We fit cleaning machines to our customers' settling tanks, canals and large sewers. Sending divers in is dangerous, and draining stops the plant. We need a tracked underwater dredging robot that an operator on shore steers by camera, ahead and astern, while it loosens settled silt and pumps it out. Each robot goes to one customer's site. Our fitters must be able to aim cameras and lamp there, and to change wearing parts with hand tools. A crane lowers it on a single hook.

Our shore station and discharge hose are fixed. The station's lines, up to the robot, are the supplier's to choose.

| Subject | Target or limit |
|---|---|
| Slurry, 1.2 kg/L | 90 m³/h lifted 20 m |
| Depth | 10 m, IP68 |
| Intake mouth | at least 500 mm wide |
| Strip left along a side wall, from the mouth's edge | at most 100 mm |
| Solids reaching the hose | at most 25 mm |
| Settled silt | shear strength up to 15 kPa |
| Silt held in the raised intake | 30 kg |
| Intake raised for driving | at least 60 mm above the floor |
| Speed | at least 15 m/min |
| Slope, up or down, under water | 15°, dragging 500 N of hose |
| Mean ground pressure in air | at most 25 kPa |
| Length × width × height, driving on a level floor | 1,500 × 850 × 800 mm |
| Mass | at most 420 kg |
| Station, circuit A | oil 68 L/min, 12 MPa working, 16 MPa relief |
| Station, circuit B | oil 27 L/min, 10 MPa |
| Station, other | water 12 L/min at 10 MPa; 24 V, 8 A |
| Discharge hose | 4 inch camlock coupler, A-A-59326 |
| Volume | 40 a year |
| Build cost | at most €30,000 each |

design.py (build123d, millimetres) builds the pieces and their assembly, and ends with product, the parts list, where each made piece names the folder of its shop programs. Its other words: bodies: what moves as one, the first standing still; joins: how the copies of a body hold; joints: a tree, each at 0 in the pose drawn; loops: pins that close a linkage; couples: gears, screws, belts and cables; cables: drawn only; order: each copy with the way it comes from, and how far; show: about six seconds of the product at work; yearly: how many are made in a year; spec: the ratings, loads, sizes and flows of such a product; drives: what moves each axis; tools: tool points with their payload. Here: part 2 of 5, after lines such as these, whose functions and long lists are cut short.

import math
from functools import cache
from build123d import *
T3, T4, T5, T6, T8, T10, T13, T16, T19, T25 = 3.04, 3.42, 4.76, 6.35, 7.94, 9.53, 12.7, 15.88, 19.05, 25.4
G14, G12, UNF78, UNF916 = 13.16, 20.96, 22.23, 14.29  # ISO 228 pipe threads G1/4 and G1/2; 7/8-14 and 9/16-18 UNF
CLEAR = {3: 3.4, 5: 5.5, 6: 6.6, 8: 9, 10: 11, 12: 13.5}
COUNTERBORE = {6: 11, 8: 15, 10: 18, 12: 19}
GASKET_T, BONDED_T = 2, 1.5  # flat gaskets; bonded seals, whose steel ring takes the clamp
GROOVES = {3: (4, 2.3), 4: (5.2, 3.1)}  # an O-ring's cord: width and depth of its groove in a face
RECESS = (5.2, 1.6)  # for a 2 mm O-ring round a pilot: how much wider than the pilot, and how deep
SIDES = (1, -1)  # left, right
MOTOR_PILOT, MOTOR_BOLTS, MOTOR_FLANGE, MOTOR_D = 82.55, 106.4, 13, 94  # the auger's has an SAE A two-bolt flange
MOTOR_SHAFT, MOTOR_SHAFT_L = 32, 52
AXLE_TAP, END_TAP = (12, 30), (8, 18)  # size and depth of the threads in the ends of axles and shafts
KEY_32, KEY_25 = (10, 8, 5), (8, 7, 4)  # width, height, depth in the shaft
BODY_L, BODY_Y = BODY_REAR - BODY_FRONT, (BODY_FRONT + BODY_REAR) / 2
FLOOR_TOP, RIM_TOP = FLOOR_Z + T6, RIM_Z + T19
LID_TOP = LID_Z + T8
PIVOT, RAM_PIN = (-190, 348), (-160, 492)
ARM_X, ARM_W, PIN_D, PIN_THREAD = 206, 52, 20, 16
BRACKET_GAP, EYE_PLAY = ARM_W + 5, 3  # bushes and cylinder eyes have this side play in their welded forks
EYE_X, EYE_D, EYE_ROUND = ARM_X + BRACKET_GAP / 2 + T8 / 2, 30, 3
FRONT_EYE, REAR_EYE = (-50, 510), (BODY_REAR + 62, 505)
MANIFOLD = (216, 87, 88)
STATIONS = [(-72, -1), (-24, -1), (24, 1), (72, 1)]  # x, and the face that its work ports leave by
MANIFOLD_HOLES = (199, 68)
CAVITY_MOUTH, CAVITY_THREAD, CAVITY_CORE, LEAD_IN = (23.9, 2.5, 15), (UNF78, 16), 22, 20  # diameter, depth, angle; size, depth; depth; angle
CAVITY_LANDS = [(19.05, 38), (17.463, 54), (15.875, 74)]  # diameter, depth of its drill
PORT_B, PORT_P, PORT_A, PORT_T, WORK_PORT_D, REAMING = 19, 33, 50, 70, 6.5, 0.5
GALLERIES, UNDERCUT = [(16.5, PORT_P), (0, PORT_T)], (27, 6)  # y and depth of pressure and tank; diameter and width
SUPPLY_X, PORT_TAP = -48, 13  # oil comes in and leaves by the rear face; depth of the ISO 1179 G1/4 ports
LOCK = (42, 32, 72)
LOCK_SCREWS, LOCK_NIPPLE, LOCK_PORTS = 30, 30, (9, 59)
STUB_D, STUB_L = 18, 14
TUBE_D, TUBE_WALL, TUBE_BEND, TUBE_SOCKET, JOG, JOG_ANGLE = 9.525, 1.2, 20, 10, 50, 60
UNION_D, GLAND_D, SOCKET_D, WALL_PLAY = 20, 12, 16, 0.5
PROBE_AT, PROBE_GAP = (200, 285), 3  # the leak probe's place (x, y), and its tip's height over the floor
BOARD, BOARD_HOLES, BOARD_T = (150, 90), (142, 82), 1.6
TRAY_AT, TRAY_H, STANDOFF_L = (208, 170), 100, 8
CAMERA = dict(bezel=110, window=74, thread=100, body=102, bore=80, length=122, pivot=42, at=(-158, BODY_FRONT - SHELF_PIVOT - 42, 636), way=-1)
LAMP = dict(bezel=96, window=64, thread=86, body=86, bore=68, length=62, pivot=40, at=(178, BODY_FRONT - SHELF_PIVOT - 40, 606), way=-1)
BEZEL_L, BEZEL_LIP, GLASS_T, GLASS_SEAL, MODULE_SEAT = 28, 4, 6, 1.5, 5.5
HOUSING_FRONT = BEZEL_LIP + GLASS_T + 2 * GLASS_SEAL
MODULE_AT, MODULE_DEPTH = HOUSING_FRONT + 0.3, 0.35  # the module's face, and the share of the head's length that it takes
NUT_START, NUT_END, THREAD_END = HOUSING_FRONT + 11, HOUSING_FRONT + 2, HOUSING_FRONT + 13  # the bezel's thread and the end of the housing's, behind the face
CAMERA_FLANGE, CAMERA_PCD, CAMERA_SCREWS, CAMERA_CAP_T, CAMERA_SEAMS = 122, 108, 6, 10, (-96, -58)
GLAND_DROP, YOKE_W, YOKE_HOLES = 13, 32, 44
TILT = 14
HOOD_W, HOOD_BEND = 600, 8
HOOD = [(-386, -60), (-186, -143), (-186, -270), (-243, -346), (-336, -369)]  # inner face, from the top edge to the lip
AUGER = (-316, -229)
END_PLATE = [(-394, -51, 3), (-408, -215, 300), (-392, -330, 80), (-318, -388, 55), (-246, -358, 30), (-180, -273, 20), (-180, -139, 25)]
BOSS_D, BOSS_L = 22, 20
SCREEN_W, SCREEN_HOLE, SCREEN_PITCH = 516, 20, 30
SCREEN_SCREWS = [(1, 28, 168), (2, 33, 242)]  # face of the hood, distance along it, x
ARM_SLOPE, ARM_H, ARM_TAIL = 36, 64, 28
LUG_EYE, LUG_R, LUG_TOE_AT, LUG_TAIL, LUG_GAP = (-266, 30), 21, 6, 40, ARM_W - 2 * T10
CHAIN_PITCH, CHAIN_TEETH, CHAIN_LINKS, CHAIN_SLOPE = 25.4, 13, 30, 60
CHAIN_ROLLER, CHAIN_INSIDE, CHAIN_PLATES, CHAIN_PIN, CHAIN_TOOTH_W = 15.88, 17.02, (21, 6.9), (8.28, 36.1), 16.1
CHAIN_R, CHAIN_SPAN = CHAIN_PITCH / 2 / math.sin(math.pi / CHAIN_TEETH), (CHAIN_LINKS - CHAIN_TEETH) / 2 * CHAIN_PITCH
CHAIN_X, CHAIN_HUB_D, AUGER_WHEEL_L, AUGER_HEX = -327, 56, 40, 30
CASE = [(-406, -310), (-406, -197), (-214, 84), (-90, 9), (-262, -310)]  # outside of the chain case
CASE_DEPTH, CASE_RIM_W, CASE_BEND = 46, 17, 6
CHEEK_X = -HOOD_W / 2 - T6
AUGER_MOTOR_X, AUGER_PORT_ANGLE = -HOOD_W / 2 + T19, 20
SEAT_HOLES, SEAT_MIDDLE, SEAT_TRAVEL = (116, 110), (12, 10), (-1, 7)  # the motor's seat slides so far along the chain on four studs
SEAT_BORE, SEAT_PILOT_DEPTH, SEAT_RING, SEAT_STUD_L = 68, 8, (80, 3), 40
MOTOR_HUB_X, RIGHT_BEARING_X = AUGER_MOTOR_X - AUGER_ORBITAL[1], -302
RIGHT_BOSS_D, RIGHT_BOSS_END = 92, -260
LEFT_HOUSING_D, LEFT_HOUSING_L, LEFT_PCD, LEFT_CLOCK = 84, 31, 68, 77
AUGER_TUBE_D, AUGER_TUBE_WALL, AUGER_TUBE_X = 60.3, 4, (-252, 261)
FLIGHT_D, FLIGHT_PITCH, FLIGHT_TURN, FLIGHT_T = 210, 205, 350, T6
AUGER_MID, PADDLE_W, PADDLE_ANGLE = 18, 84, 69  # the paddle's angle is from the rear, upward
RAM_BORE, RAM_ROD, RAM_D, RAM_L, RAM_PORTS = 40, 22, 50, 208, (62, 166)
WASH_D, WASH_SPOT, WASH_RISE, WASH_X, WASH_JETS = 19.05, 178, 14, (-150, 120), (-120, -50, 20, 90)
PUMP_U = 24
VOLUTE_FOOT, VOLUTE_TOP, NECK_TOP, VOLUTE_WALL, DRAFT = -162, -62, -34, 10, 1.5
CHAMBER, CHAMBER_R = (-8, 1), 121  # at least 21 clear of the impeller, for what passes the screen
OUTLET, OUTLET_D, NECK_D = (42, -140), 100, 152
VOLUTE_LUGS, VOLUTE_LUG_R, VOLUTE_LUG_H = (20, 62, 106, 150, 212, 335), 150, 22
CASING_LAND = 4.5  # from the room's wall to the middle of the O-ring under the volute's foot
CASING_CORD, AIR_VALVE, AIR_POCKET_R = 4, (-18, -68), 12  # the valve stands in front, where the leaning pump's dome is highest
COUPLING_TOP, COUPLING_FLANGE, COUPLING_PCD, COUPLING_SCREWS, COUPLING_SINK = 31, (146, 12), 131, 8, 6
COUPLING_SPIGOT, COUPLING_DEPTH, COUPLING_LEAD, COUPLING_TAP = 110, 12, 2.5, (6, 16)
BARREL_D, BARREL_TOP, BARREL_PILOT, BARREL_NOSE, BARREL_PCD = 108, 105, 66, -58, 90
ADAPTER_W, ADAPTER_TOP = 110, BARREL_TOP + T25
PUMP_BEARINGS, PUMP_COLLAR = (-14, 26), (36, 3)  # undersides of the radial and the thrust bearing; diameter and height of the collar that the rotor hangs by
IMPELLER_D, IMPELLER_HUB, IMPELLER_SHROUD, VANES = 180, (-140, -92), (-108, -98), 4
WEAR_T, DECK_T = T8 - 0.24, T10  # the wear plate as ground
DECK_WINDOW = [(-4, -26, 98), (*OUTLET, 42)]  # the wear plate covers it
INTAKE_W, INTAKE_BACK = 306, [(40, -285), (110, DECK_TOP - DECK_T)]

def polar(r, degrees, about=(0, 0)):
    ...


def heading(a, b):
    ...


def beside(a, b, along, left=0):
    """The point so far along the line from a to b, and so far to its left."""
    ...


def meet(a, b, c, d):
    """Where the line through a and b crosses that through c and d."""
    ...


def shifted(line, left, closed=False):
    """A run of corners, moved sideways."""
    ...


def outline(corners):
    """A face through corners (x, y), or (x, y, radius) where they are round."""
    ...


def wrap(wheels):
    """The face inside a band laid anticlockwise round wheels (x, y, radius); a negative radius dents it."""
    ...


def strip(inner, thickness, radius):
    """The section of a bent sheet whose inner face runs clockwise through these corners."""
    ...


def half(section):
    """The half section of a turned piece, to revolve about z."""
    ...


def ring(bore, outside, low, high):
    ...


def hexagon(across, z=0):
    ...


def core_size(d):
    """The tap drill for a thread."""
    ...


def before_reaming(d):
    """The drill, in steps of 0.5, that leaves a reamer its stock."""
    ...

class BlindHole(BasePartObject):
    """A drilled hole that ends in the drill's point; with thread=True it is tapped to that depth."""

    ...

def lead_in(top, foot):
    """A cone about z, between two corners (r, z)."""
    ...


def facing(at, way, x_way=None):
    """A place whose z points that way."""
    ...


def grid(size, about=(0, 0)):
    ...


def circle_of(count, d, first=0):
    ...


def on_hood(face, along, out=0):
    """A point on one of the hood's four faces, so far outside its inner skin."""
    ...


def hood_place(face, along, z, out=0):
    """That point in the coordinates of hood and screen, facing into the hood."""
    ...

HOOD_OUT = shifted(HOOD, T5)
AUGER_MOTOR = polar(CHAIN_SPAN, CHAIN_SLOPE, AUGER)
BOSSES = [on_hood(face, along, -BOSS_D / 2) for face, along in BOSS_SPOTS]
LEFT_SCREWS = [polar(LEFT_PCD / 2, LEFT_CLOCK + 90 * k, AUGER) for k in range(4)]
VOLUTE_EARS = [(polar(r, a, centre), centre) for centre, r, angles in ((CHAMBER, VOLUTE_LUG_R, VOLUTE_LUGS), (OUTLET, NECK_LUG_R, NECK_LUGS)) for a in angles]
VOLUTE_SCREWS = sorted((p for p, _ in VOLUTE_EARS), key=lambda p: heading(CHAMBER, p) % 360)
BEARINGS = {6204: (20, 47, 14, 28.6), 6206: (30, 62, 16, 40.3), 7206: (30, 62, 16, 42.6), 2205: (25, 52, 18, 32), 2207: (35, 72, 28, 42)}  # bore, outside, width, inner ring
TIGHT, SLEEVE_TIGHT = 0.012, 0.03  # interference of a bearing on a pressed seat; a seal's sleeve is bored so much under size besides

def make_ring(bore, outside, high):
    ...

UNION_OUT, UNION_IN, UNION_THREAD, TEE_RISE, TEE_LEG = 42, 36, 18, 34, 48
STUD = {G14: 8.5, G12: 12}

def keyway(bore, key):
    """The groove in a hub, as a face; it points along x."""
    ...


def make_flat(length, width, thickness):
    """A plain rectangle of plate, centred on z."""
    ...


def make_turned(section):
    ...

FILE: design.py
STUB = [(4, 0), (STUB_D / 2, 0, 0.5), (STUB_D / 2, STUB_L, 0.5), (4, STUB_L)]


def make_stub():
    """Weld boss, tapped M8: under the manifold, behind the screen, and on the sides of cameras and lamp."""
    return make_turned(STUB)


def cavity_cones():
    """The O-ring's seat and the lead-in of each land, as (r, z) at the top and at the foot."""
    (mouth, deep, angle), slope = CAVITY_MOUTH, lambda degrees: math.tan(math.radians(degrees))
    steps = [(core_size(UNF78), CAVITY_CORE), *[(d, depth - REAMING) for d, depth in CAVITY_LANDS]]
    return [((mouth / 2, 0), (mouth / 2 - deep * slope(angle), -deep)), *[((a / 2, -z), (b / 2, -z - (a - b) / 2 / slope(LEAD_IN))) for (a, z), (b, _) in zip(steps, steps[1:])]]


def make_manifold():
    """z = 0 is its top. Pressure and tank galleries serve all four cavities, and are plugged at both ends"""
    length, width, high = MANIFOLD
    with BuildPart() as block:
        Box(*MANIFOLD, align=(Align.CENTER, Align.CENTER, Align.MAX))
        for x, way in STATIONS:
            with Locations((x, 0, 0)):
                BlindHole(*CAVITY_THREAD, thread=True)
                BlindHole(core_size(UNF78), CAVITY_CORE)
                for d, depth in CAVITY_LANDS:
                    BlindHole(before_reaming(d), depth)
                    Hole(d / 2, depth - REAMING)
                for cone in cavity_cones():
                    add(lead_in(*cone), mode=Mode.SUBTRACT)
            with Locations((x, 0, -PORT_P)):
                Cylinder(UNDERCUT[0] / 2, UNDERCUT[1], mode=Mode.SUBTRACT)
            with Locations(*[facing((x, way * width / 2, -z), (0, way, 0)) for z in (PORT_A, PORT_B)]):
                BlindHole(WORK_PORT_D, width / 2)
            with Locations(*[facing((x + s * LOCK_SCREWS / 2, way * width / 2, -PORT_P), (0, way, 0)) for s in SIDES]):
                BlindHole(6, 15, thread=True)
        for y, z in GALLERIES:
            ends, inlet = [facing((s * length / 2, y, -z), (s, 0, 0)) for s in SIDES], facing((SUPPLY_X, width / 2, -z), (0, 1, 0))
            with Locations(*ends, inlet):
                BlindHole(G14, PORT_TAP, thread=True)
            with Locations(*ends):
                BlindHole(core_size(G14), length / 2 + 0.5)
            with Locations(inlet):
                BlindHole(core_size(G14), width / 2 - y - 2)
        with Locations(*grid(MANIFOLD_HOLES)):
            Hole(CLEAR[8] / 2)
    return block.part


COIL_Z, COIL_PLUG = (34, 82), 34
VALVE_RING, VALVE_THREAD = (19.2, 2.46), (-4, -13)  # the O-ring lies on the neck above the thread


def make_valve():
    """Proportional 4/3 cartridge valve with two coils; their plugs face y"""
    lands = [(19.4, VALVE_THREAD[0]), (UNF78, VALVE_THREAD[1]), (16, -24), (19, -28), (14, -40), (17.42, -45), (13, -56), (15.83, -62)]
    section = [(0, 0)]
    for d, z in lands:
        section += [(d / 2, section[-1][1]), (d / 2, z)]
    with BuildPart() as valve:
        revolve(half([*section, (0, lands[-1][1])]), Axis.Z)
        extrude(hexagon(27), 9)
        revolve(half([(0, 9), (19, 9, 2), (19, 57, 1), (17, 57), (17, 59), (19, 59, 1), (19, 106, 2), (9, 106), (9, 116, 1), (0, 116)]), Axis.Z)
        with Locations(*[(0, COIL_PLUG / 2 + 5, z) for z in COIL_Z]):
            Box(16, COIL_PLUG - 10, 16)
    return valve.part


def make_lock():
    """Flanged twin valve block with two compression ends; z = 0 lies on the manifold, y = 0 is level with its screws"""
    with BuildPart() as block:
        Box(LOCK[0], LOCK[2], LOCK[1], align=(Align.CENTER, Align.CENTER, Align.MIN))
        with Locations(*[(0, PORT_P - z, LOCK[1]) for z in LOCK_PORTS]):
            Cylinder(UNF916 / 2, LOCK_NIPPLE, align=(Align.CENTER, Align.CENTER, Align.MIN))
        with Locations(*[(0, PORT_P - z, LOCK[1] + LOCK_NIPPLE) for z in LOCK_PORTS]):
            CounterBoreHole(3.5, TUBE_D / 2, TUBE_SOCKET, LOCK_NIPPLE + 10)
        with GridLocations(LOCK_SCREWS, 0, 2, 1):
            Hole(CLEAR[6] / 2)
    return block.part


WORK_TUBE_L = BODY_L / 2 - UNION_IN - MANIFOLD[1] / 2 - LOCK[1] - LOCK_NIPPLE + 2 * TUBE_SOCKET
JOG_START = (WORK_TUBE_L - JOG / math.tan(math.radians(JOG_ANGLE))) / 2


def make_work_tube():
    """It runs along z and steps aside along x; the jog takes up what its two ends are out of line"""
    with BuildPart() as tube:
        with BuildLine(Plane.XZ) as path:
            FilletPolyline((0, 0), (0, JOG_START), (JOG, WORK_TUBE_L - JOG_START), (JOG, WORK_TUBE_L), radius=TUBE_BEND)
        with BuildSketch():
            Circle(TUBE_D / 2)
            Circle(TUBE_D / 2 - TUBE_WALL, mode=Mode.SUBTRACT)
        sweep(path=path.line)
    return tube.part


TRAY_L, TRAY_BEND = BOARD[0] + 10, 3
TRAY_LINE = [(-BOARD[1] / 2 - 10, 0), (-BOARD[1] / 2 - 10, TRAY_H - T3), (BOARD[1] / 2 + 10, TRAY_H - T3), (BOARD[1] / 2 + 10, 0)]
PROBE_D, PROBE_H, PROBE_THREAD, PROBE_TOP = 12, 22, 18, 32  # its top is that of its bracket, over the floor
PROBE_BEND, PROBE_REACH, PROBE_W = 5, 32, 30
PROBE_LINE = [(-PROBE_REACH, 0), (-PROBE_REACH, PROBE_TOP - T5), (PROBE_W / 2, PROBE_TOP - T5)]


def make_tray():
    """Keeps the board 100 above the water that trips the leak probe"""
    with BuildPart() as tray:
        extrude(strip(TRAY_LINE, T3, TRAY_BEND), TRAY_L / 2, both=True)
        with Locations(*[facing((x, TRAY_H, z), (0, 1, 0)) for z, x in grid(BOARD_HOLES)]):
            Hole(4.2 / 2, T3 + 1)
    return tray.part


def make_board():
    """Valve and lamp driver with an RS-485 link and a leak input"""
    with BuildPart() as board:
        with BuildSketch():
            RectangleRounded(*BOARD, 2)
        extrude(amount=BOARD_T)
        with Locations(*grid(BOARD_HOLES)):
            Hole(3.2 / 2)
    return board.part


def make_probe_bracket():
    """Holds the leak probe's tip just off the floor"""
    with BuildPart() as bracket:
        extrude(strip(PROBE_LINE, T5, PROBE_BEND), PROBE_W / 2, both=True)
        with Locations(facing((0, PROBE_TOP, 0), (0, 1, 0))):
            Hole(PROBE_D / 2, T5 + 1)
    return bracket.part


def make_leak_probe():
    """An optical switch, whose prism is wetted by oil as well as water; z = 0 lies on its bracket"""
    tip = PROBE_GAP - PROBE_TOP
    with BuildPart() as probe:
        revolve(half([(0, tip), (4, tip + 4), (4, -PROBE_THREAD), (PROBE_D / 2, -PROBE_THREAD, 0.6), (PROBE_D / 2, PROBE_H, 2), (0, PROBE_H)]), Axis.Z)
        extrude(hexagon(17), 6)
    return probe.part


# ---------------------------------------------------------------- cameras and lamp; z = 0 is the face, y is up
def pane_d(head):
    return head["thread"] - 8


def bezel_section(head):
    """Screws on the housing and presses the pane's seal against it."""
    r, thread, pane = head["bezel"] / 2, head["thread"] / 2, pane_d(head) / 2 + GLASS_SEAL + 0.2
    return [(thread, -NUT_START), (thread + 0.3, -NUT_START), (thread + 0.3, -BEZEL_L), (r, -BEZEL_L, 1), (r, 0, 2), (head["window"] / 2, 0, 2), (head["window"] / 2, -BEZEL_LIP), (pane, -BEZEL_LIP),
            (pane, 5 - NUT_END), (thread + 0.3, 5 - NUT_END), (thread + 0.3, -NUT_END), (thread, -NUT_END)]


def housing_section(head):
    """A cup; the front camera's is a tube with a flange at its rear."""
    r, bore, thread, back, front = head["body"] / 2, head["bore"] / 2, head["thread"] / 2, -head["length"], -HOUSING_FRONT
    relief = min(thread - 1.2, r)
    nose = [(r, -BEZEL_L - 1), (relief, -BEZEL_L - 1)] * (r > relief) + [(relief, -THREAD_END), (thread, -THREAD_END), (thread, front, 1),
                                                                         (bore + 2, front), (bore + 2, front - MODULE_SEAT), (bore, front - MODULE_SEAT)]
    if head is CAMERA:
        seams = [p for z in CAMERA_SEAMS for p in ((r, z), (r - 0.6, z), (r - 0.6, z + 1.5), (r, z + 1.5))]
        return [(CAMERA_FLANGE / 2, back, 0.5), (CAMERA_FLANGE / 2, back + 12, 1), (r, back + 12), *seams, *nose, (bore, back, 1)]
    return [(0, back), (r, back, 2), *nose, (bore, back + 8), (0, back + 8)]


CAMERA_CAP = [(0, -CAMERA_CAP_T), (CAMERA_FLANGE / 2, -CAMERA_CAP_T, 2), (CAMERA_FLANGE / 2, 0, 0.5), (CAMERA["bore"] / 2 - 0.05, 0), (CAMERA["bore"] / 2 - 0.05, 3),
              (CAMERA["bore"] / 2 - 2.4, 3), (CAMERA["bore"] / 2 - 2.4, 7), (CAMERA["bore"] / 2 - 0.05, 7), (CAMERA["bore"] / 2 - 0.05, 10, 0.8), (0, 10)]


def make_bezel(head):
    return make_turned(bezel_section(head))


def make_housing(head):
    with BuildPart() as housing:
        revolve(half(housing_section(head)), Axis.Z)
        if head is CAMERA:
            with Locations(*[facing((*p, -head["length"]), (0, 0, -1)) for p in circle_of(CAMERA_SCREWS, CAMERA_PCD, 30)]):
                BlindHole(5, 8, thread=True)
        else:
            with Locations((0, -GLAND_DROP)):
                Hole(GLAND_D / 2)
    return housing.part


def make_camera_cap():
    with BuildPart() as cap:
        revolve(half(CAMERA_CAP), Axis.Z)
        with PolarLocations(CAMERA_PCD / 2, CAMERA_SCREWS, 30):
            Hole(CLEAR[5] / 2)
        with Locations((0, -GLAND_DROP)):
            Hole(GLAND_D / 2)
    return cap.part


def make_pane(head):
    return make_ring(0, pane_d(head), GLASS_T)


def make_pane_seal(head):
    """U-section round the pane's edge; its lips are 0.3 thicker than they sit."""
    r, lip, face = pane_d(head) / 2, head["bore"] / 2 + 0.5, GLASS_SEAL + 0.3
    return make_turned([(lip, -face), (r + GLASS_SEAL, -face), (r + GLASS_SEAL, GLASS_T + face), (lip, GLASS_T + face), (lip, GLASS_T), (r, GLASS_T), (r, 0), (lip, 0)])


def optics(head):
    """Lenses as (x, y, diameter): the lamp's six LEDs, or a camera's lens amid four."""
    if head is LAMP:
        return [(*p, 16) for p in circle_of(6, 42)]
    return [(0, 0, round(head["window"] * 0.45)), *[(*p, round(head["window"] * 0.19)) for p in circle_of(4, head["window"] * 0.72, 12)]]


def make_module_face(head):
    """The module's black front plate."""
    with BuildPart() as face:
        revolve(ring(0, head["bore"] + 3.8, -2.7, 0), Axis.Z)
        for x, y, d in optics(head):
            with Locations((x, y)):
                Hole(d / 2)
        if head is not LAMP:
            revolve(ring(0, optics(head)[0][2] - 8, -2.7, 0), Axis.Z)
            with Locations((0, 0, -2.2)):
                Box(head["window"] / 2, 2, 1, rotation=(0, 0, 57))
    return face.part


def make_module(head):
    """The lenses, with the sensor or LED board and its heat sink behind them; the pane's seal presses its rim into the recess."""
    r, rim, back = head["bore"] / 2, 0.3 - MODULE_SEAT, -head["length"] * MODULE_DEPTH
    with BuildPart() as module:
        revolve(half([(0, -2.7), (r + 1.9, -2.7), (r + 1.9, rim), (r - 0.2, rim), (r - 0.2, -12), (19, -12), (19, back), (0, back)]), Axis.Z)
        for x, y, d in optics(head):
            with Locations((x, y, -1.35)):
                Cylinder(d / 2, 2.7)
        add(make_module_face(head), mode=Mode.SUBTRACT)
    return module.part


YOKE_BEND = 5


def yoke_line(head):
    x, top = head["body"] / 2 + STUB_L, head["at"][2] - RIM_TOP + YOKE_W / 2
    return [(x, top), (x, T5), (-x, T5), (-x, top)]


def make_yoke(head):
    """Stands on its shelf; two screws clamp the head at the tilt that is set."""
    (x, top), round_end = yoke_line(head)[0], YOKE_W / 2 - 0.5
    with BuildPart() as yoke:
        extrude(strip(yoke_line(head), T5, YOKE_BEND), YOKE_W / 2, both=True)
        extrude(Plane.ZY * outline([(-YOKE_W / 2, -1), (YOKE_W / 2, -1), (YOKE_W / 2, top, round_end), (-YOKE_W / 2, top, round_end)]), 2 * x, both=True, mode=Mode.INTERSECT)
        with Locations(facing((0, top - YOKE_W / 2, 0), (1, 0, 0)), *[facing((s * YOKE_HOLES / 2, 0, 0), (0, 1, 0)) for s in SIDES]):
            Hole(CLEAR[8] / 2)
    return yoke.part


# Taut, their legs of 660 and 885 pass clear of camera and lamp, and the robot hangs 5.5 degrees tail down
SLING_T, LINK_AT = 4, (150, 300)
LYING = LID_TOP + SLING_T / 2
# The slack slings' way: x, y, z, the width that the band is folded to, and how far it is turned from flat
FRONT_SLING = [(180, 230, 596, 36, 0), (*LINK_AT, 586, 32, 0), (124, 378, 586, 36, 0), (48, 396, 576, 40, 0), (-40, 346, LYING, 44, 0), (-102, 290, 578, 44, 0), (-164, 254, 568, 44, 0),
               (-222, 200, LYING, 40, 0), (-262, 116, 578, 34, 30), (-276, 24, 566, 30, 60), (-272, -34, 526, 30, 90), (-EYE_X, *FRONT_EYE, EYE_D, 90), (-196, -42, 508, 32, 90),
               (-110, -18, 502, 44, 90), (0, 0, 490, 48, 90), (110, -18, 502, 44, 90), (196, -42, 508, 32, 90), (EYE_X, *FRONT_EYE, EYE_D, 90), (276, -40, 524, 30, 80),
               (302, -4, 566, 34, 50), (290, 50, 610, 34, 30), (240, 130, 616, 36, 10)]
REAR_SLING = [(126, 238, 562, 36, 0), (54, 192, 549, 44, 0), (-46, 202, LYING, 44, 0), (-128, 264, 548, 44, 0), (-156, 340, 548, 44, 0), (-102, 406, 548, 44, 0), (0, 412, 548, 44, 0),
              (62, 350, 552, 44, 0), (42, 274, 558, 44, 0), (-40, 258, 562, 44, 0), (-130, 312, 564, 44, 0), (-216, 396, 576, 44, 15), (-268, 484, 574, 34, 30), (-282, 552, 532, 28, 70),
              (-EYE_X, *REAR_EYE, EYE_D, 90), (-180, 576, 504, 32, 90), (0, 596, 496, 48, 90), (180, 576, 504, 32, 90), (EYE_X, *REAR_EYE, EYE_D, 90), (286, 564, 514, 28, 80),
              (308, 520, 548, 28, 50), (268, 468, 570, 36, 10), (196, 396, 570, 36, 0), (*LINK_AT, 573, 32, 0)]


def make_sling(stations):
    """A flat band with thin edges, skinned between six closed curves."""
    spots = [Vector(s[:3]) for s in stations]
    marks, sections = [0], []
    for before, here, after, (*_, width, turn) in zip(spots[-1:] + spots, spots, spots[1:] + spots[:1], stations):
        along = ((here - before).normalized() + (after - here).normalized()).normalized()
        across = Plane(here, along.cross(Vector(0, 0, 1)).normalized().rotate(Axis((0, 0, 0), along), turn), along)
        flank = [(width / 2 - 4, -SLING_T / 2), (width / 2, 0), (width / 2 - 4, SLING_T / 2)]
        sections.append([across.from_local_coords((s * u, s * v)) for s in SIDES for u, v in flank])
        marks.append(marks[-1] + (after - here).length)
    curves = [Edge.make_spline(list(corners), periodic=True, parameters=marks) for corners in zip(*sections)]
    band = Solid(Shell([Face.make_surface_from_curves(a, b) for a, b in zip(curves, curves[1:] + curves[:1])]))
    with BuildPart() as sling:
        add(band.fix())
    return sling.part


def make_oval_link(length, width, wire, gate=0):
    """A forged link in the xy plane, long along x; gate: the length of the nut that closes one side."""
    with BuildPart() as link:
        with BuildSketch():
            SlotOverall(length, width)
            SlotOverall(length - 2 * wire, width - 2 * wire, mode=Mode.SUBTRACT)
        extrude(amount=wire / 2, both=True)
        fillet(link.edges().filter_by(Plane.XY), wire * 0.45)
        if gate:
            extrude(Pos(0, (wire - width) / 2) * Rot(0, 90, 0) * hexagon(wire + 6), gate / 2, both=True)
    return link.part


# ---------------------------------------------------------------- hood, arms and chain case
def make_hood():
    """z is the robot's x. Two windows behind the screen lead into the pump's intake."""
    window = INTAKE_W - 14
    with BuildPart() as hood:
        extrude(strip(HOOD, T5, HOOD_BEND), HOOD_W / 2, both=True)
        for face, along, high in ((1, 70, 76), (2, 46, 50)):
            with BuildSketch(Plane(hood_place(face, along, 0))):
                RectangleRounded(window, high, 8)
            extrude(amount=-T5, mode=Mode.SUBTRACT)
        with Locations(*[hood_place(face, along, s * x) for face, along, x in SCREEN_SCREWS for s in SIDES]):
            Hole(CLEAR[8] / 2, T5)
        with Locations(*[hood_place(0, WASH_SPOT, x) for x in WASH_JETS]):
            Hole(10 / 2, T5)  # the wash jets pass here
    return hood.part


SCREEN_LINE = shifted([on_hood(1, 10), HOOD[2], on_hood(2, 86)], -T4)
SCREEN_BEND = HOOD_BEND - T4
SCREEN_ROWS = [(1, 44, 10), (1, 70, 9), (1, 96, 10), (2, 33, 9), (2, 59, 10)]  # face, distance along it, holes


def make_screen():
    """Keeps out what the pump can't pass."""
    with BuildPart() as screen:
        extrude(strip(SCREEN_LINE, T4, SCREEN_BEND), SCREEN_W / 2, both=True)
        with Locations(*[hood_place(face, along, (k - (count - 1) / 2) * SCREEN_PITCH, -T4) for face, along, count in SCREEN_ROWS for k in range(count)]):
            Hole(SCREEN_HOLE / 2, T4)
        with Locations(*[hood_place(face, along, s * x, -T4) for face, along, x in SCREEN_SCREWS for s in SIDES]):
            Hole(CLEAR[8] / 2, T4)
    return screen.part


RIGHT_SPIGOT = 84


def make_cheek():
    """The hood's right side, and the back of the chain case, which is kept full of grease."""
    hood, case = shifted(HOOD, T5 + 2), shifted(CASE, 2, closed=True)
    corners = [(*hood[0], 3), (*meet(hood[0], hood[1], case[1], case[2]), 3), (*case[2], 12), (*case[3], 12), (*meet(case[3], case[4], hood[1], hood[2]), 3),
               (*hood[2], 14), (*hood[3], 14), (*beside(hood[4], hood[3], -8), 30), (case[0][0], -322, 40), (case[0][0], -200, 100)]
    with BuildPart() as cheek:
        extrude(outline(corners), T6)
        with Locations(AUGER):
            Hole(RIGHT_SPIGOT / 2 + 0.15)
        with Locations(polar(sum(SEAT_TRAVEL) / 2, CHAIN_SLOPE, AUGER_MOTOR)):
            Hole(SEAT_BORE / 2)  # within the seat's O-ring wherever that is set
    return cheek.part


def make_end_plate():
    """Closes the hood's left side; its foot is a skid under the lip."""
    with BuildPart() as plate:
        extrude(outline(END_PLATE), T13)
        with Locations(*BOSSES):
            Hole(CLEAR[12] / 2)
        with Locations(*LEFT_SCREWS):
            Hole(CLEAR[8] / 2)
    return plate.part


HOOD_BOSS = [(6, 0), (BOSS_D / 2, 0, 1), (BOSS_D / 2, BOSS_L, 0.5), (6, BOSS_L)]


def make_hood_boss():
    """Tapped M12 for the end plate."""
    return make_turned(HOOD_BOSS)


def arm_edge(up):
    """Two points on a line along the arm, so far above its centre line."""
    start = polar(up, ARM_SLOPE + 90)
    return start, polar(-100, ARM_SLOPE, start)


def arm_landing(up):
    """Where that line meets the hood's top or back."""
    return meet(*arm_edge(up), *(HOOD_OUT[:2] if up > 0 else HOOD_OUT[1:3]))


def make_arm_side():
    tail = lambda up: (*polar(ARM_TAIL, ARM_SLOPE, arm_edge(up)[0]), 10)
    with BuildPart() as side:
        extrude(outline([tail(ARM_H / 2), arm_landing(ARM_H / 2), (*HOOD_OUT[1], HOOD_BEND + T5), arm_landing(-ARM_H / 2), tail(-ARM_H / 2)]), T6)
        Hole(PIVOT_BOSS_D / 2 + 0.15)
    return side.part


WEB_W, PIVOT_BOSS_D, BUSH_D = ARM_W - 2 * T6, 36, 25


def arm_web_length(way):
    """The arm's top (1) or bottom (-1) runs from near its tail until it touches the hood."""
    return ARM_TAIL - 10 + min(math.dist(arm_edge(way * up)[0], arm_landing(way * up)) for up in (ARM_H / 2, ARM_H / 2 - T6))


def make_arm_top():
    return make_flat(arm_web_length(1), WEB_W, T6)


def make_arm_bottom():
    return make_flat(arm_web_length(-1), WEB_W, T6)


BUSH_L, BUSH_TIGHT, BUSH_BORE = BRACKET_GAP - EYE_PLAY, 0.07, PIN_D + 0.15
BUSH = [(BUSH_BORE / 2, 0, 0.5), ((BUSH_D + BUSH_TIGHT) / 2, 0, 0.5), ((BUSH_D + BUSH_TIGHT) / 2, BUSH_L, 0.5), (BUSH_BORE / 2, BUSH_L, 0.5)]
PIN_GRIP, PIN_HEAD, PIN_TAIL, PIN_RELIEF = BRACKET_GAP + 2 * T8, (27, 10), 25, 4


def pivot_boss_section(stock=0):
    """stock: what is left in the bore, a side, until the arms are welded on."""
    r = BUSH_D / 2 - stock
    return [(r, 0, 0.5 + stock), (PIVOT_BOSS_D / 2, 0, 1), (PIVOT_BOSS_D / 2, ARM_W, 1), (r, ARM_W, 0.5 + stock)]


def make_pivot_boss():
    return make_turned(pivot_boss_section())


def pin_section(grip):
    """The shank is 0.5 short of its fork: the nut draws the fork in until the washer seats on the shoulder, so that the pin can't turn"""
    r, shoulder, head = PIN_D / 2 - 0.02, 0.5 - grip, PIN_HEAD[0] / 2 + 2.5
    end, thread = -grip - PIN_TAIL, PIN_THREAD / 2
    return [(0, end), (thread, end, 1.5), (thread, shoulder - PIN_RELIEF), (6.6, shoulder - PIN_RELIEF), (6.6, shoulder), (r, shoulder, 0.5), (r, 0), (head, 0), (head, PIN_HEAD[1], 2.5), (0, PIN_HEAD[1])]


def make_pin(grip):
    with BuildPart() as pin:
        revolve(half(pin_section(grip)), Axis.Z)
        extrude(hexagon(PIN_HEAD[0], PIN_HEAD[1]), -PIN_HEAD[1] - grip - PIN_TAIL, mode=Mode.INTERSECT)
    return pin.part


def make_pivot_bush():
    """Pressed in; its ends stand proud and take the side thrust"""
    return make_turned(BUSH)


LUG_TOE, LUG_HEEL = on_hood(0, LUG_TOE_AT, T5), arm_landing(ARM_H / 2)
LUG_SLOPE = heading(LUG_TOE, LUG_EYE) + math.degrees(math.asin(LUG_R / math.dist(LUG_TOE, LUG_EYE)))
LUG_WEB_START, LUG_WEB_L = T6 / math.tan(math.radians(LUG_SLOPE - heading(*HOOD[:2]))), 112


def make_lug():
    """Its tail runs under the auger's motor and on to the arm, which takes the cylinder's pull"""
    tail = polar(LUG_TAIL, ARM_SLOPE, LUG_HEEL)
    with BuildPart() as lug:
        extrude(wrap([(*LUG_TOE, 0), (*LUG_HEEL, 0), (*tail, 0), (*polar(5, ARM_SLOPE + 90, tail), 0), (*AUGER_MOTOR, -MOTOR_D / 2 - 6), (*LUG_EYE, LUG_R)]), T10)
        with Locations(LUG_EYE):
            Hole(PIN_D / 2)
    return lug.part


def make_lug_web():
    return make_flat(LUG_WEB_L, LUG_GAP, T6)


CASE_IN = shifted(CASE, -T5, closed=True)
CASE_SEAMS = beside(CASE_IN[0], CASE_IN[4], 65), beside(CASE_IN[2], CASE_IN[3], 68)
CASE_FRONT_LINE, CASE_REAR_LINE = [CASE_SEAMS[0], *CASE_IN[:3], CASE_SEAMS[1]], [CASE_SEAMS[1], *CASE_IN[3:], CASE_SEAMS[0]]


def make_case_wall(line):
    with BuildPart() as wall:
        extrude(strip(line, T5, CASE_BEND), CASE_DEPTH)
    return wall.part


def make_case_front():
    return make_case_wall(CASE_FRONT_LINE)


def make_case_rear():
    return make_case_wall(CASE_REAR_LINE)


def case_plan(inset=0):
    return outline([(*p, max(CASE_BEND + T5 - inset, 14 * (inset > 5))) for p in shifted(CASE, -inset, closed=True)])


def case_screws():
    """One in each corner, two more along each long side"""
    line = shifted(CASE, -10, closed=True)
    return shifted(CASE, -12, closed=True) + [beside(a, b, math.dist(a, b) * k / 3) for a, b in (line[1:3], line[3:5]) for k in (1, 2)]

def make_case_rim():
    with BuildPart() as rim:
        extrude(case_plan() - case_plan(CASE_RIM_W), T8)
        with Locations(*case_screws()):
            Hole(6 / 2)
    return rim.part


def make_case_gasket():
    with BuildPart() as gasket:
        extrude(case_plan() - case_plan(CASE_RIM_W), GASKET_T)
        with Locations(*case_screws()):
            Hole(CLEAR[6] / 2)
    return gasket.part


CASE_NIPPLE = polar(CHAIN_SPAN / 2, CHAIN_SLOPE, AUGER)


def make_case_cover():
    with BuildPart() as cover:
        extrude(case_plan(-2), T5)
        with Locations(*case_screws()):
            Hole(CLEAR[6] / 2)
        with Locations(CASE_NIPPLE):
            Hole(6 / 2)
    return cover.part


SEAT_STUDS, SEAT_BOLTS = grid(SEAT_HOLES, SEAT_MIDDLE), circle_of(2, MOTOR_BOLTS, CHAIN_SLOPE - AUGER_PORT_ANGLE + 90)
SEAT_SLOTS, SEAT_SLIDE, SEAT_EAR = [(x - sum(SEAT_TRAVEL) / 2, y) for x, y in SEAT_STUDS], SEAT_TRAVEL[1] - SEAT_TRAVEL[0], 13
SEAT_GROOVE_D, STUD_PLAIN = sum(SEAT_RING), 16


def seat_plan(bore=SEAT_BORE):
    with BuildSketch() as plan:
        with Locations((SEAT_MIDDLE[0] - sum(SEAT_TRAVEL) / 2, SEAT_MIDDLE[1])):
            RectangleRounded(SEAT_HOLES[0] + SEAT_SLIDE + 2 * SEAT_EAR, SEAT_HOLES[1] + 2 * SEAT_EAR, SEAT_EAR)
        with Locations(*SEAT_SLOTS):
            SlotCenterToCenter(SEAT_SLIDE, CLEAR[12], mode=Mode.SUBTRACT)
        Circle(bore / 2, mode=Mode.SUBTRACT)
    return plan.sketch


def make_motor_seat():
    """SAE A pilot and holes; x lies along the chain, whose slack it sets. Its slots lie outside the O-ring that seals it on the cheek"""
    wide, deep = GROOVES[SEAT_RING[1]]
    with BuildPart() as seat:
        extrude(seat_plan(), T19)
        with Locations(Rot(180, 0, 0)):
            CounterBoreHole(MOTOR_PILOT / 2, (MOTOR_PILOT + RECESS[0]) / 2, RECESS[1], SEAT_PILOT_DEPTH)
        revolve(ring(SEAT_GROOVE_D - wide, SEAT_GROOVE_D + wide, T19 - deep, T19), Axis.Z, mode=Mode.SUBTRACT)
        with Locations(*SEAT_BOLTS):
            Hole(12 / 2)
    return seat.part


def make_seat_stud():
    """ISO 13918 drawn-arc stud; z = 0 is its welded end"""
    return make_turned([(0, 0), (5.3, 0), (5.3, STUD_PLAIN - 1), (6, STUD_PLAIN), (6, SEAT_STUD_L, 1), (0, SEAT_STUD_L)])


INTAKE_LINE = [INTAKE_BACK[1], INTAKE_BACK[0], on_hood(2, 84, T5)]
INTAKE_BEND = 8


def make_intake_floor():
    """Leads the silt from the screen to the pump's eye"""
    with BuildPart() as floor:
        extrude(strip(INTAKE_LINE, T5, INTAKE_BEND), INTAKE_W / 2, both=True)
    return floor.part


def make_intake_side():
    top, knee, toe = INTAKE_LINE
    with BuildPart() as side:
        extrude(outline([top, (HOOD_OUT[2][0], top[1]), (*HOOD_OUT[2], HOOD_BEND + T5), toe, (*knee, INTAKE_BEND)]), T5)
    return side.part


def make_pump_deck():
    """Roof of the intake, drawn about the pump's axis"""
    x, front = INTAKE_W / 2 + 4, HOOD_OUT[1][0] - PUMP_U
    with BuildPart() as deck:
        extrude(outline([(-x, front), (x, front), (x, 100, 20), (40, 170, 20), (-60, 170, 20), (-x, 100, 20)]), DECK_T)
        extrude(wrap(DECK_WINDOW), DECK_T, mode=Mode.SUBTRACT)
        with Locations(*VOLUTE_SCREWS):
            Hole(10 / 2)
    return deck.part


WASH_BORE, WASH_JET_D = WASH_D - 2 * T5, 0.8


def make_wash_bar():
    """z is the robot's x; its ends are faced for their seals, and its jets point along -y, into the hood"""
    with BuildPart() as bar:
        revolve(ring(WASH_BORE, WASH_D, *WASH_X), Axis.Z)
        with Locations((0, 0, WASH_X[1]), facing((0, 0, WASH_X[0]), (0, 0, -1))):
            BlindHole(G14, PORT_TAP, thread=True)
        with Locations(*[facing((0, -WASH_D / 2, x), (0, -1, 0)) for x in WASH_JETS]):
            Hole(WASH_JET_D / 2, WASH_D / 2)
    return bar.part


def make_wash_ear():
    with BuildPart() as ear:
        extrude(wrap([(-20, -WASH_RISE, 0), (20, -WASH_RISE, 0), (0, 0, 14)]), T5)
        Hole(WASH_D / 2 + 0.1)
    return ear.part


# ---------------------------------------------------------------- auger; z is the robot's x
LEFT_STUB_END, FLOAT = HOOD_W / 2 - 5, 1.5  # the left journal slides this far each way in its bearing, for the welded hood's width
LEFT_BEARING_X, RIGHT_RING_X, RIGHT_GROOVE = LEFT_STUB_END - BEARINGS[2205][2], RIGHT_BEARING_X + BEARINGS[2207][2], (75, 2.65)
PLUG_R, PLUG_L = AUGER_TUBE_D / 2 - AUGER_TUBE_WALL - 0.1, 30
RIGHT_SEAT, LEFT_SEAT = (BEARINGS[2207][1] - TIGHT) / 2, (BEARINGS[2205][1] - TIGHT) / 2
RIGHT_COLLAR_X, LEFT_COLLAR_X = AUGER_TUBE_X[0] - 6, AUGER_TUBE_X[1] + 5  # the collars keep weed out of the seals
RIGHT_SLEEVE, LEFT_SLEEVE = (BEARINGS[2207][0], 45, RIGHT_COLLAR_X - RIGHT_RING_X), (26, 32, LEFT_BEARING_X - FLOAT - LEFT_COLLAR_X)
LEFT_HOUSING = [(LEFT_SEAT, HOOD_W / 2 - LEFT_HOUSING_L, 0.8), (LEFT_HOUSING_D / 2, HOOD_W / 2 - LEFT_HOUSING_L, 2), (LEFT_HOUSING_D / 2, HOOD_W / 2, 0.5), (0, HOOD_W / 2),
                (0, HOOD_W / 2 - 2), (22.5, HOOD_W / 2 - 2), (22.5, LEFT_STUB_END), (LEFT_SEAT, LEFT_STUB_END)]  # a blind cup, packed with grease
STUB_END, HEX_END, STUB_RELIEF = RIGHT_BEARING_X - AUGER_WHEEL_L + 1, RIGHT_BEARING_X + 0.5, (34.5, 3)


def right_boss_section(stock=0):
    """Its bearing locates the auger, between the shoulder and a DIN 472 circlip; stock: what is left in the bore, a side, until it is welded into the loose cheek"""
    r, groove = RIGHT_SEAT - stock, RIGHT_RING_X + RIGHT_GROOVE[1]
    flare = [(RIGHT_BOSS_D / 2 + 4, -HOOD_W / 2), (RIGHT_BOSS_D / 2 + 4, 2 - HOOD_W / 2), (RIGHT_BOSS_D / 2, 6 - HOOD_W / 2)]
    return [(32, CHEEK_X), (RIGHT_SPIGOT / 2, CHEEK_X, 0.5), (RIGHT_SPIGOT / 2, -HOOD_W / 2), *flare, (RIGHT_BOSS_D / 2, RIGHT_BOSS_END, 2),
            (r, RIGHT_BOSS_END, 1 + stock), (r, groove), (RIGHT_GROOVE[0] / 2, groove), (RIGHT_GROOVE[0] / 2, RIGHT_RING_X), (r, RIGHT_RING_X), (r, RIGHT_BEARING_X), (32, RIGHT_BEARING_X)]


def right_journal(stock=0):
    """From the stub's end to the relief at its collar; stock: what is left, a side, until the auger is welded."""
    corners, r = AUGER_HEX / math.sqrt(3) - 0.3 + stock, (BEARINGS[2207][0] + TIGHT) / 2 + stock
    return [(corners, STUB_END, 1 + stock), (corners, HEX_END), (r, HEX_END + 1), (r, RIGHT_COLLAR_X - STUB_RELIEF[1])]


def left_journal(stock=0):
    r, seat, step = BEARINGS[2205][0] / 2 - 0.01 + stock, (LEFT_SLEEVE[0] + TIGHT) / 2 + stock, LEFT_BEARING_X - FLOAT
    return [(r, LEFT_STUB_END, 0.8 + stock), (r, step), (seat, step - 1), (seat, LEFT_COLLAR_X)]


def right_stub_section(stock=0):
    end, (root, wide) = AUGER_TUBE_X[0], STUB_RELIEF
    return [(0, STUB_END), *right_journal(stock), (root / 2, RIGHT_COLLAR_X - wide), (root / 2, RIGHT_COLLAR_X), (34, RIGHT_COLLAR_X, 0.5), (34, end, 0.5), (PLUG_R, end), (PLUG_R, end + PLUG_L, 1), (0, end + PLUG_L)]


def left_stub_section(stock=0):
    end = AUGER_TUBE_X[1]
    return [(0, LEFT_STUB_END), *left_journal(stock), (30, LEFT_COLLAR_X, 0.5), (30, end, 0.5), (PLUG_R, end), (PLUG_R, end - PLUG_L, 1), (0, end - PLUG_L)]


def make_right_boss():
    return make_turned(right_boss_section())


def make_left_housing():
    with BuildPart() as housing:
        revolve(half(LEFT_HOUSING), Axis.Z)
        with Locations((0, 0, HOOD_W / 2)), PolarLocations(LEFT_PCD / 2, 4, LEFT_CLOCK):
            BlindHole(8, 14, thread=True)
    return housing.part


def make_auger_tube():
    with BuildPart() as tube:
        revolve(ring(AUGER_TUBE_D - 2 * AUGER_TUBE_WALL, AUGER_TUBE_D, *AUGER_TUBE_X), Axis.Z)
    return tube.part


def stub_hexagon():
    return hexagon(AUGER_HEX - 0.15, STUB_END)


def make_right_stub():
    """A hexagon drives it. Both stubs' journals are skimmed true once the auger is welded"""
    with BuildPart() as stub:
        revolve(half(right_stub_section()), Axis.Z)
        extrude(hexagon(2 * AUGER_HEX, STUB_END) - stub_hexagon(), HEX_END - STUB_END, dir=(0, 0, 1), mode=Mode.SUBTRACT)
        with Locations(facing((0, 0, STUB_END), (0, 0, -1))):
            BlindHole(*END_TAP, thread=True)
    return stub.part


def make_left_stub():
    return make_turned(left_stub_section())


def flight_rise(r):
    """Half the flight's thickness, measured along the axis at that radius."""
    return FLIGHT_T / 2 * math.hypot(1, FLIGHT_PITCH / math.tau / r)


def helicoid(section, turn, hand, start=0):
    """A section in the xz plane, screwed anticlockwise about z: upward for hand 1, downward for -1."""
    path = Edge.make_helix(FLIGHT_PITCH, FLIGHT_PITCH * turn / 360, FLIGHT_D / 2, normal=(0, 0, 1))
    solid = Solid.sweep(section, path, is_frenet=True).moved(Pos(0, 0, FLIGHT_PITCH * start / 360) * Rot(0, 0, start))
    return solid if hand > 0 else solid.mirror(Plane.XY)


def flight_skin(side, inner, outer):
    return Edge.make_spline([Vector(r, 0, side * flight_rise(r)) for r in (inner + (outer - inner) * (k / 6) ** 1.5 for k in range(7))])


def make_flight(hand):
    """A split ring, pulled to its pitch between dies."""
    top, bottom = (flight_skin(side, AUGER_TUBE_D / 2 + 0.15, FLIGHT_D / 2) for side in SIDES)
    section = Face(Wire([top, Edge.make_line(top @ 1, bottom @ 1), bottom, Edge.make_line(bottom @ 0, top @ 0)]))
    with BuildPart() as flight:
        add(helicoid(section, FLIGHT_TURN, hand))
    return flight.part


def make_left_flight():
    return make_flight(1)


def make_right_flight():
    return make_flight(-1)


PADDLE_H = (FLIGHT_D - AUGER_TUBE_D) / 2 - 8


def make_paddle():
    """Between the flights; it throws the silt at the screen."""
    return make_flat(PADDLE_W - 10, PADDLE_H, T10)


MOTOR_WHEEL_L = MOTOR_SHAFT_L + 1


def make_chain_wheel(length, start, first, bore):
    """With a hub on both sides. z = 0 is the hub's inner end, which lies at start in the robot's x; first: the angle of a tooth gap"""
    gap = wrap([(CHAIN_R, 0, CHAIN_ROLLER / 2 + 0.1), (CHAIN_R + 8, 0, CHAIN_ROLLER / 2 + 3)])
    with BuildPart() as wheel:
        with BuildSketch(Plane.XY.offset(start - CHAIN_X)):
            Circle(CHAIN_R + 5.4)
            with PolarLocations(0, CHAIN_TEETH, first):
                add(gap, mode=Mode.SUBTRACT)
        extrude(amount=CHAIN_TOOTH_W / 2, both=True)
        revolve(half([(0, 0), (CHAIN_HUB_D / 2, 0, 6), (CHAIN_HUB_D / 2, length, 1), (0, length)]), Axis.Z)
        extrude(bore, length, mode=Mode.SUBTRACT)
    return wheel.part


def make_auger_wheel():
    return make_chain_wheel(AUGER_WHEEL_L, RIGHT_BEARING_X, 180, hexagon(AUGER_HEX))


def make_motor_wheel():
    return make_chain_wheel(MOTOR_WHEEL_L, MOTOR_HUB_X, 0, Circle(MOTOR_SHAFT / 2) + keyway(MOTOR_SHAFT, KEY_32))


def make_chain():
    """Along x from the auger's axis"""
    on_wheel, (high, thick) = CHAIN_TEETH // 2 + 1, CHAIN_PLATES
    turns, links = [360 / CHAIN_TEETH * (k - on_wheel // 2) for k in range(on_wheel)], CHAIN_LINKS // 2 - on_wheel + 1
    rollers = [polar(CHAIN_R, a, (CHAIN_SPAN, 0)) for a in turns] + [polar(CHAIN_R, a + 180) for a in turns]
    rollers += [beside(a, b, CHAIN_PITCH * k) for a, b in ((rollers[on_wheel - 1], rollers[on_wheel]), (rollers[-1], rollers[0])) for k in range(1, links)]
    band = lambda r: wrap([(0, 0, r), (CHAIN_SPAN, 0, r)])
    with BuildPart() as chain:
        for side in SIDES:
            extrude(Pos(0, 0, side * CHAIN_INSIDE / 2) * (band(CHAIN_R + high / 2) - band(CHAIN_R - high / 2)), side * thick)
        with Locations(*rollers):
            Cylinder(CHAIN_ROLLER / 2, CHAIN_INSIDE)
            Cylinder(CHAIN_PIN[0] / 2, CHAIN_PIN[1])
    return chain.part


# ---------------------------------------------------------------- lift cylinders, along z; their pins lie along y
def head_point(x, u, w):
    """A point of the head, in the robot's frame."""
    return (x, *polar(w, 90 - TILT, polar(u, -TILT, PIVOT)))


ROD_PIN = head_point(0, *LUG_EYE)[1:]
RAM_SPAN, RAM_BOSS = math.dist(RAM_PIN, ROD_PIN), RAM_D / 2 + 5
RAM_STROKE, RAM_OUT = 100, 45  # the piston stands 45 from its inner stop
RAM_FLOOR, PISTON_L, RAM_PORT_DEPTH = 52, 28, 9


def make_ram_barrel():
    """Its ports face x."""
    r, top = RAM_D / 2, RAM_FLOOR + RAM_STROKE + PISTON_L
    with BuildPart() as barrel:
        revolve(half([(0, -20), (r, -20, 3), (r, RAM_L, 1.5), (19, RAM_L), (19, RAM_L - 3), (15, RAM_L - 3), (15, RAM_L + 3), (0, RAM_L + 3)]), Axis.Z)
        with Locations(Rot(90, 0, 0)):
            Cylinder(16, BRACKET_GAP - EYE_PLAY)
            Hole(PIN_D / 2 + 0.05)
        with Locations(*[facing((RAM_BOSS, 0, z), (1, 0, 0)) for z in RAM_PORTS]):
            Cylinder(10.5, 9, align=(Align.CENTER, Align.CENTER, Align.MAX))
            Hole(G14 / 2, RAM_PORT_DEPTH)
        revolve(half([(0, RAM_FLOOR), (RAM_BORE / 2, RAM_FLOOR), (RAM_BORE / 2, top), (RAM_ROD / 2 + 0.05, top), (RAM_ROD / 2 + 0.05, RAM_L + 3), (0, RAM_L + 3)]), Axis.Z, mode=Mode.SUBTRACT)
    return barrel.part


def make_ram_rod():
    piston = RAM_FLOOR + RAM_OUT
    with BuildPart() as rod:
        revolve(half([(0, piston), (RAM_BORE / 2 - 0.05, piston), (RAM_BORE / 2 - 0.05, piston + PISTON_L), (RAM_ROD / 2, piston + PISTON_L), (RAM_ROD / 2, RAM_SPAN), (0, RAM_SPAN)]), Axis.Z)
        with Locations(Pos(0, 0, RAM_SPAN) * Rot(90, 0, 0)):
            Cylinder(17, LUG_GAP - EYE_PLAY)
            Hole(PIN_D / 2 + 0.05)
    return rod.part


# ---------------------------------------------------------------- slurry pump
DOME_D, DOME_WALL, SPOT_FACE, OUTLET_ROOM_R = 150, 12, 1.5, OUTLET_D / 2 + 4
DOME_ROOF, DOME_ROOM_R = NECK_TOP - DOME_WALL - SPOT_FACE, DOME_D / 2 - DOME_WALL - 4
TONGUE = polar(CHAMBER_R + 14, heading(CHAMBER, OUTLET) + 27, CHAMBER)
NECK_FLAT = (HOOD_OUT[1][0] - PUMP_U + 2, HOOD_OUT[1][1] + 8)  # the neck's foot is cut back to this y, up to this z, to clear the hood


FOOT_PLANE, VOLUTE_H = Plane.XY.offset(VOLUTE_FOOT), VOLUTE_TOP - VOLUTE_FOOT


def drafted(d, low, top, at=(0, 0)):
    """A cone that narrows upward by the draft."""
    return Pos(*at, low) * Solid.make_cone(d / 2, d / 2 - (top - low) * math.tan(math.radians(DRAFT)), top - low)


def volute_ear(p, centre):
    return wrap([(*p, 13), (*beside(p, centre, 34), 22)])


def casing_line(out=0):
    """The face inside the casing's O-ring, which runs along the volute's foot; out: so much wider all round."""
    return wrap([(*CHAMBER, CHAMBER_R + CASING_LAND + out), (*OUTLET, OUTLET_ROOM_R + CASING_LAND + out)])


def volute_room(stock=0):
    """The chamber round the impeller, the seal's dome over it with a pocket that leads its air to the valve, and the outlet."""
    with BuildPart() as room:
        extrude(FOOT_PLANE * wrap([(*CHAMBER, CHAMBER_R), (*OUTLET, OUTLET_ROOM_R), (*TONGUE, -8)]), VOLUTE_H - VOLUTE_WALL, taper=DRAFT)
        fillet(room.edges().group_by(Axis.Z)[-1], 6)
        extrude(Plane.XY.offset(VOLUTE_TOP - 20) * wrap([(0, 0, DOME_ROOM_R), (*AIR_VALVE, AIR_POCKET_R)]), DOME_ROOF - VOLUTE_TOP + 20, taper=DRAFT)
        fillet(room.edges().group_by(Axis.Z)[-1], 3)
        add(drafted(OUTLET_D + 2, VOLUTE_TOP - 20, NECK_TOP + stock, OUTLET))
    return room.part


def volute_blank(stock=0):
    """The casting, with that much stock on its neck and dome."""
    with BuildPart() as volute:
        extrude(FOOT_PLANE * wrap([(*CHAMBER, CHAMBER_R + VOLUTE_WALL), (*OUTLET, NECK_D / 2 - 5)]), VOLUTE_H, taper=DRAFT)
        fillet(volute.edges().group_by(Axis.Z)[-1], 16)
        roots = lambda: [e for e in volute.edges(Select.NEW) if VOLUTE_FOOT + 0.1 < e.center().Z < NECK_TOP - 0.1]
        dome = extrude(Plane.XY.offset(VOLUTE_TOP - 5) * wrap([(0, 0, DOME_D / 2), (*OUTLET, OUTLET_D / 2)]), NECK_TOP + stock - VOLUTE_TOP + 5, taper=DRAFT, mode=Mode.PRIVATE)
        add(dome + drafted(NECK_D, VOLUTE_FOOT, NECK_TOP + stock, OUTLET))
        notches = [e for e in volute.edges() if VOLUTE_TOP + 5 < e.center().Z < NECK_TOP - 5 and e.geom_type != GeomType.LINE]
        fillet(roots() + notches, 5)
        for ear in VOLUTE_EARS:
            extrude(FOOT_PLANE * volute_ear(*ear), VOLUTE_LUG_H + SPOT_FACE, taper=DRAFT)
            fillet(roots(), 2.5)
        add(volute_room(stock), mode=Mode.SUBTRACT)
    return volute.part


COUPLING_HOLES = [polar(COUPLING_PCD / 2, 360 * (k + 0.5) / COUPLING_SCREWS) for k in range(COUPLING_SCREWS)]
COUPLING_CONE = ((COUPLING_SPIGOT / 2 + COUPLING_LEAD * math.tan(math.radians(LEAD_IN)), 0), (COUPLING_SPIGOT / 2, -COUPLING_LEAD))  # leads the O-ring in


def make_volute():
    with BuildPart() as volute:
        add(volute_blank())
        with Locations((OUTLET[0], *NECK_FLAT)):
            Box(NECK_D, NECK_D, VOLUTE_H, align=(Align.CENTER, Align.MAX, Align.MAX), mode=Mode.SUBTRACT)
        with Locations((0, 0, NECK_TOP)):
            CounterBoreHole(BARREL_PILOT / 2, (BARREL_PILOT + RECESS[0]) / 2, RECESS[1])
        with Locations((*AIR_VALVE, NECK_TOP)):
            Hole(G14 / 2, NECK_TOP - DOME_ROOF + 1)
        with Locations(facing((0, 0, DOME_ROOF), (0, 0, -1))), PolarLocations(BARREL_PCD / 2, 4, 45):
            CounterBoreHole(CLEAR[8] / 2, COUNTERBORE[8] / 2, SPOT_FACE, DOME_WALL + 2)
        with Locations((*OUTLET, NECK_TOP)):
            Hole(COUPLING_SPIGOT / 2, COUPLING_DEPTH)
            add(lead_in(*COUPLING_CONE), mode=Mode.SUBTRACT)
            with Locations(*COUPLING_HOLES):
                BlindHole(*COUPLING_TAP, thread=True)
        with Locations(*[(*p, VOLUTE_FOOT + VOLUTE_LUG_H + SPOT_FACE) for p in VOLUTE_SCREWS]):
            CounterBoreHole(CLEAR[10] / 2, COUNTERBORE[10] / 2, SPOT_FACE, VOLUTE_LUG_H + 2)
    return volute.part


def make_wear_plate():
    """The suction liner, under the impeller's vanes. Its top is ground flat for the volute's foot, and grooved for their O-ring"""
    wide, deep = GROOVES[CASING_CORD]
    with BuildPart() as plate:
        with BuildSketch():
            add(wrap([(*CHAMBER, CHAMBER_R + VOLUTE_WALL + 1), (*OUTLET, NECK_D / 2)]))
            for ear in VOLUTE_EARS:
                add(volute_ear(*ear))
            with Locations((OUTLET[0], NECK_FLAT[0])):
                Rectangle(NECK_D, NECK_D, align=(Align.CENTER, Align.MAX), mode=Mode.SUBTRACT)
        extrude(amount=WEAR_T)
        Hole(OUTLET_D / 2)
        with Locations(*VOLUTE_SCREWS):
            Hole(CLEAR[10] / 2)
        extrude(Plane.XY.offset(WEAR_T) * (casing_line(wide / 2) - casing_line(-wide / 2)), -deep, mode=Mode.SUBTRACT)
    return plate.part


def make_casing_seal():
    """As it lies in its groove, against the outer wall"""
    path = casing_line((GROOVES[CASING_CORD][0] - CASING_CORD) / 2).outer_wire()
    with BuildPart() as seal:
        with BuildSketch(Plane(path @ 0, z_dir=path % 0)):
            Circle(CASING_CORD / 2)
        sweep(path=path)
    return seal.part


def make_air_valve():
    """Lets the dome's air out as the robot goes under; the pump's pressure shuts its ball. z = 0 is the port's face"""
    with BuildPart() as valve:
        revolve(half([(4, 0), (4, -STUD[G14]), (G14 / 2, -STUD[G14], 0.6), (G14 / 2, 0), (8.5, 0), (8.5, 24, 1.5), (0, 24), (0, 0)]), Axis.Z)
        extrude(hexagon(19), 8)
        with Locations(*[facing((*p, 18), (*p, 0)) for p in circle_of(4, 17)]):
            Hole(2, 4)
    return valve.part


VANE_TIP, IMPELLER_BORE, IMPELLER_HUB_D = VOLUTE_FOOT + 2, 24, 48


def impeller_blank(stock=0):
    """Semi-open, with four vanes swept back from its anticlockwise turn: at 2,300 rpm they lift 90 m3 an hour by 20 m. It parts at the shroud's top."""
    (low, top), (under, over), slope = IMPELLER_HUB, IMPELLER_SHROUD, math.tan(math.radians(DRAFT))
    r, hub = IMPELLER_D / 2, IMPELLER_HUB_D / 2
    spine = Edge.make_three_point_arc(polar(44, 0), polar(63, -33), polar(r - 9, -54))
    with BuildPart() as impeller:
        revolve(half([(0, low - stock), (hub - (under - low + stock) * slope, low - stock), (hub, under), (r - 0.4, under), (r, over), (hub, over),
                      (hub - (top + stock - over) * slope, top + stock), (0, top + stock)]), Axis.Z)
        with BuildSketch(Plane.XY.offset(under)):
            with PolarLocations(0, VANES):
                SlotArc(spine, 12)
        extrude(amount=VANE_TIP - stock - under, taper=DRAFT)
        fillet([e for wire in impeller.faces().filter_by_position(Axis.Z, under - 0.1, under + 0.1).sort_by(SortBy.AREA)[-1].inner_wires() for e in wire.edges()], 2)
        fillet(impeller.edges().filter_by_position(Axis.Z, over - 0.1, over + 0.1).sort_by(SortBy.LENGTH)[0], 3)
    return impeller.part


def make_impeller():
    with BuildPart() as impeller:
        add(impeller_blank())
        Hole(IMPELLER_BORE / 2)
        extrude(keyway(IMPELLER_BORE, KEY_25), VOLUTE_FOOT, mode=Mode.SUBTRACT)
    return impeller.part


# The shaft steps down from the bearings to the seals and again to the impeller, so that no ring is pressed over a seal's land
# Its collar hangs on the thrust bearing, whose outer ring stands on the spacer with its broad face down
# The radial bearing is pressed on last, by both rings at once, until it meets the spacer, so that its balls take no thrust
PUMP_SEAT, PUMP_JOURNAL, SEAL_LAND, MUFF_BORE = (BEARINGS[6206][1] + TIGHT) / 2, (BEARINGS[6206][0] + TIGHT) / 2, 28, 25
LOWER_TOP, UPPER_TOP = (z + BEARINGS[6206][2] for z in PUMP_BEARINGS)
SHAFT_LOW, SHAFT_TOP, MUFF_LOW, MUFF_TOP = IMPELLER_HUB[0] + 1, 80, UPPER_TOP + PUMP_COLLAR[1], ADAPTER_TOP - 14
IMPELLER_KEY, MUFF_KEY = (IMPELLER_BORE, -116, 40), (MUFF_BORE, 62.5, 32)  # the shaft's diameter, the key's middle and its length
PUMP_SHAFT = [(0, SHAFT_LOW), (IMPELLER_BORE / 2 - 0.01, SHAFT_LOW, 0.8), (IMPELLER_BORE / 2 - 0.01, IMPELLER_HUB[1]), (SEAL_LAND / 2, IMPELLER_HUB[1], 0.8), (SEAL_LAND / 2, PUMP_BEARINGS[0] - 1),
              (PUMP_JOURNAL, PUMP_BEARINGS[0]), (PUMP_JOURNAL, UPPER_TOP), (PUMP_COLLAR[0] / 2, UPPER_TOP), (PUMP_COLLAR[0] / 2, MUFF_LOW, 0.5),
              (MUFF_BORE / 2 - 0.01, MUFF_LOW), (MUFF_BORE / 2 - 0.01, SHAFT_TOP, 0.8), (0, SHAFT_TOP)]
SEAL_SEAT, SEAL_NECK, OIL_SEAL, OIL_SEAL_Z, RACE_SHOULDER = (43, 8), 36, (SEAL_LAND, 52, 7), PUMP_BEARINGS[0] - 8, 27
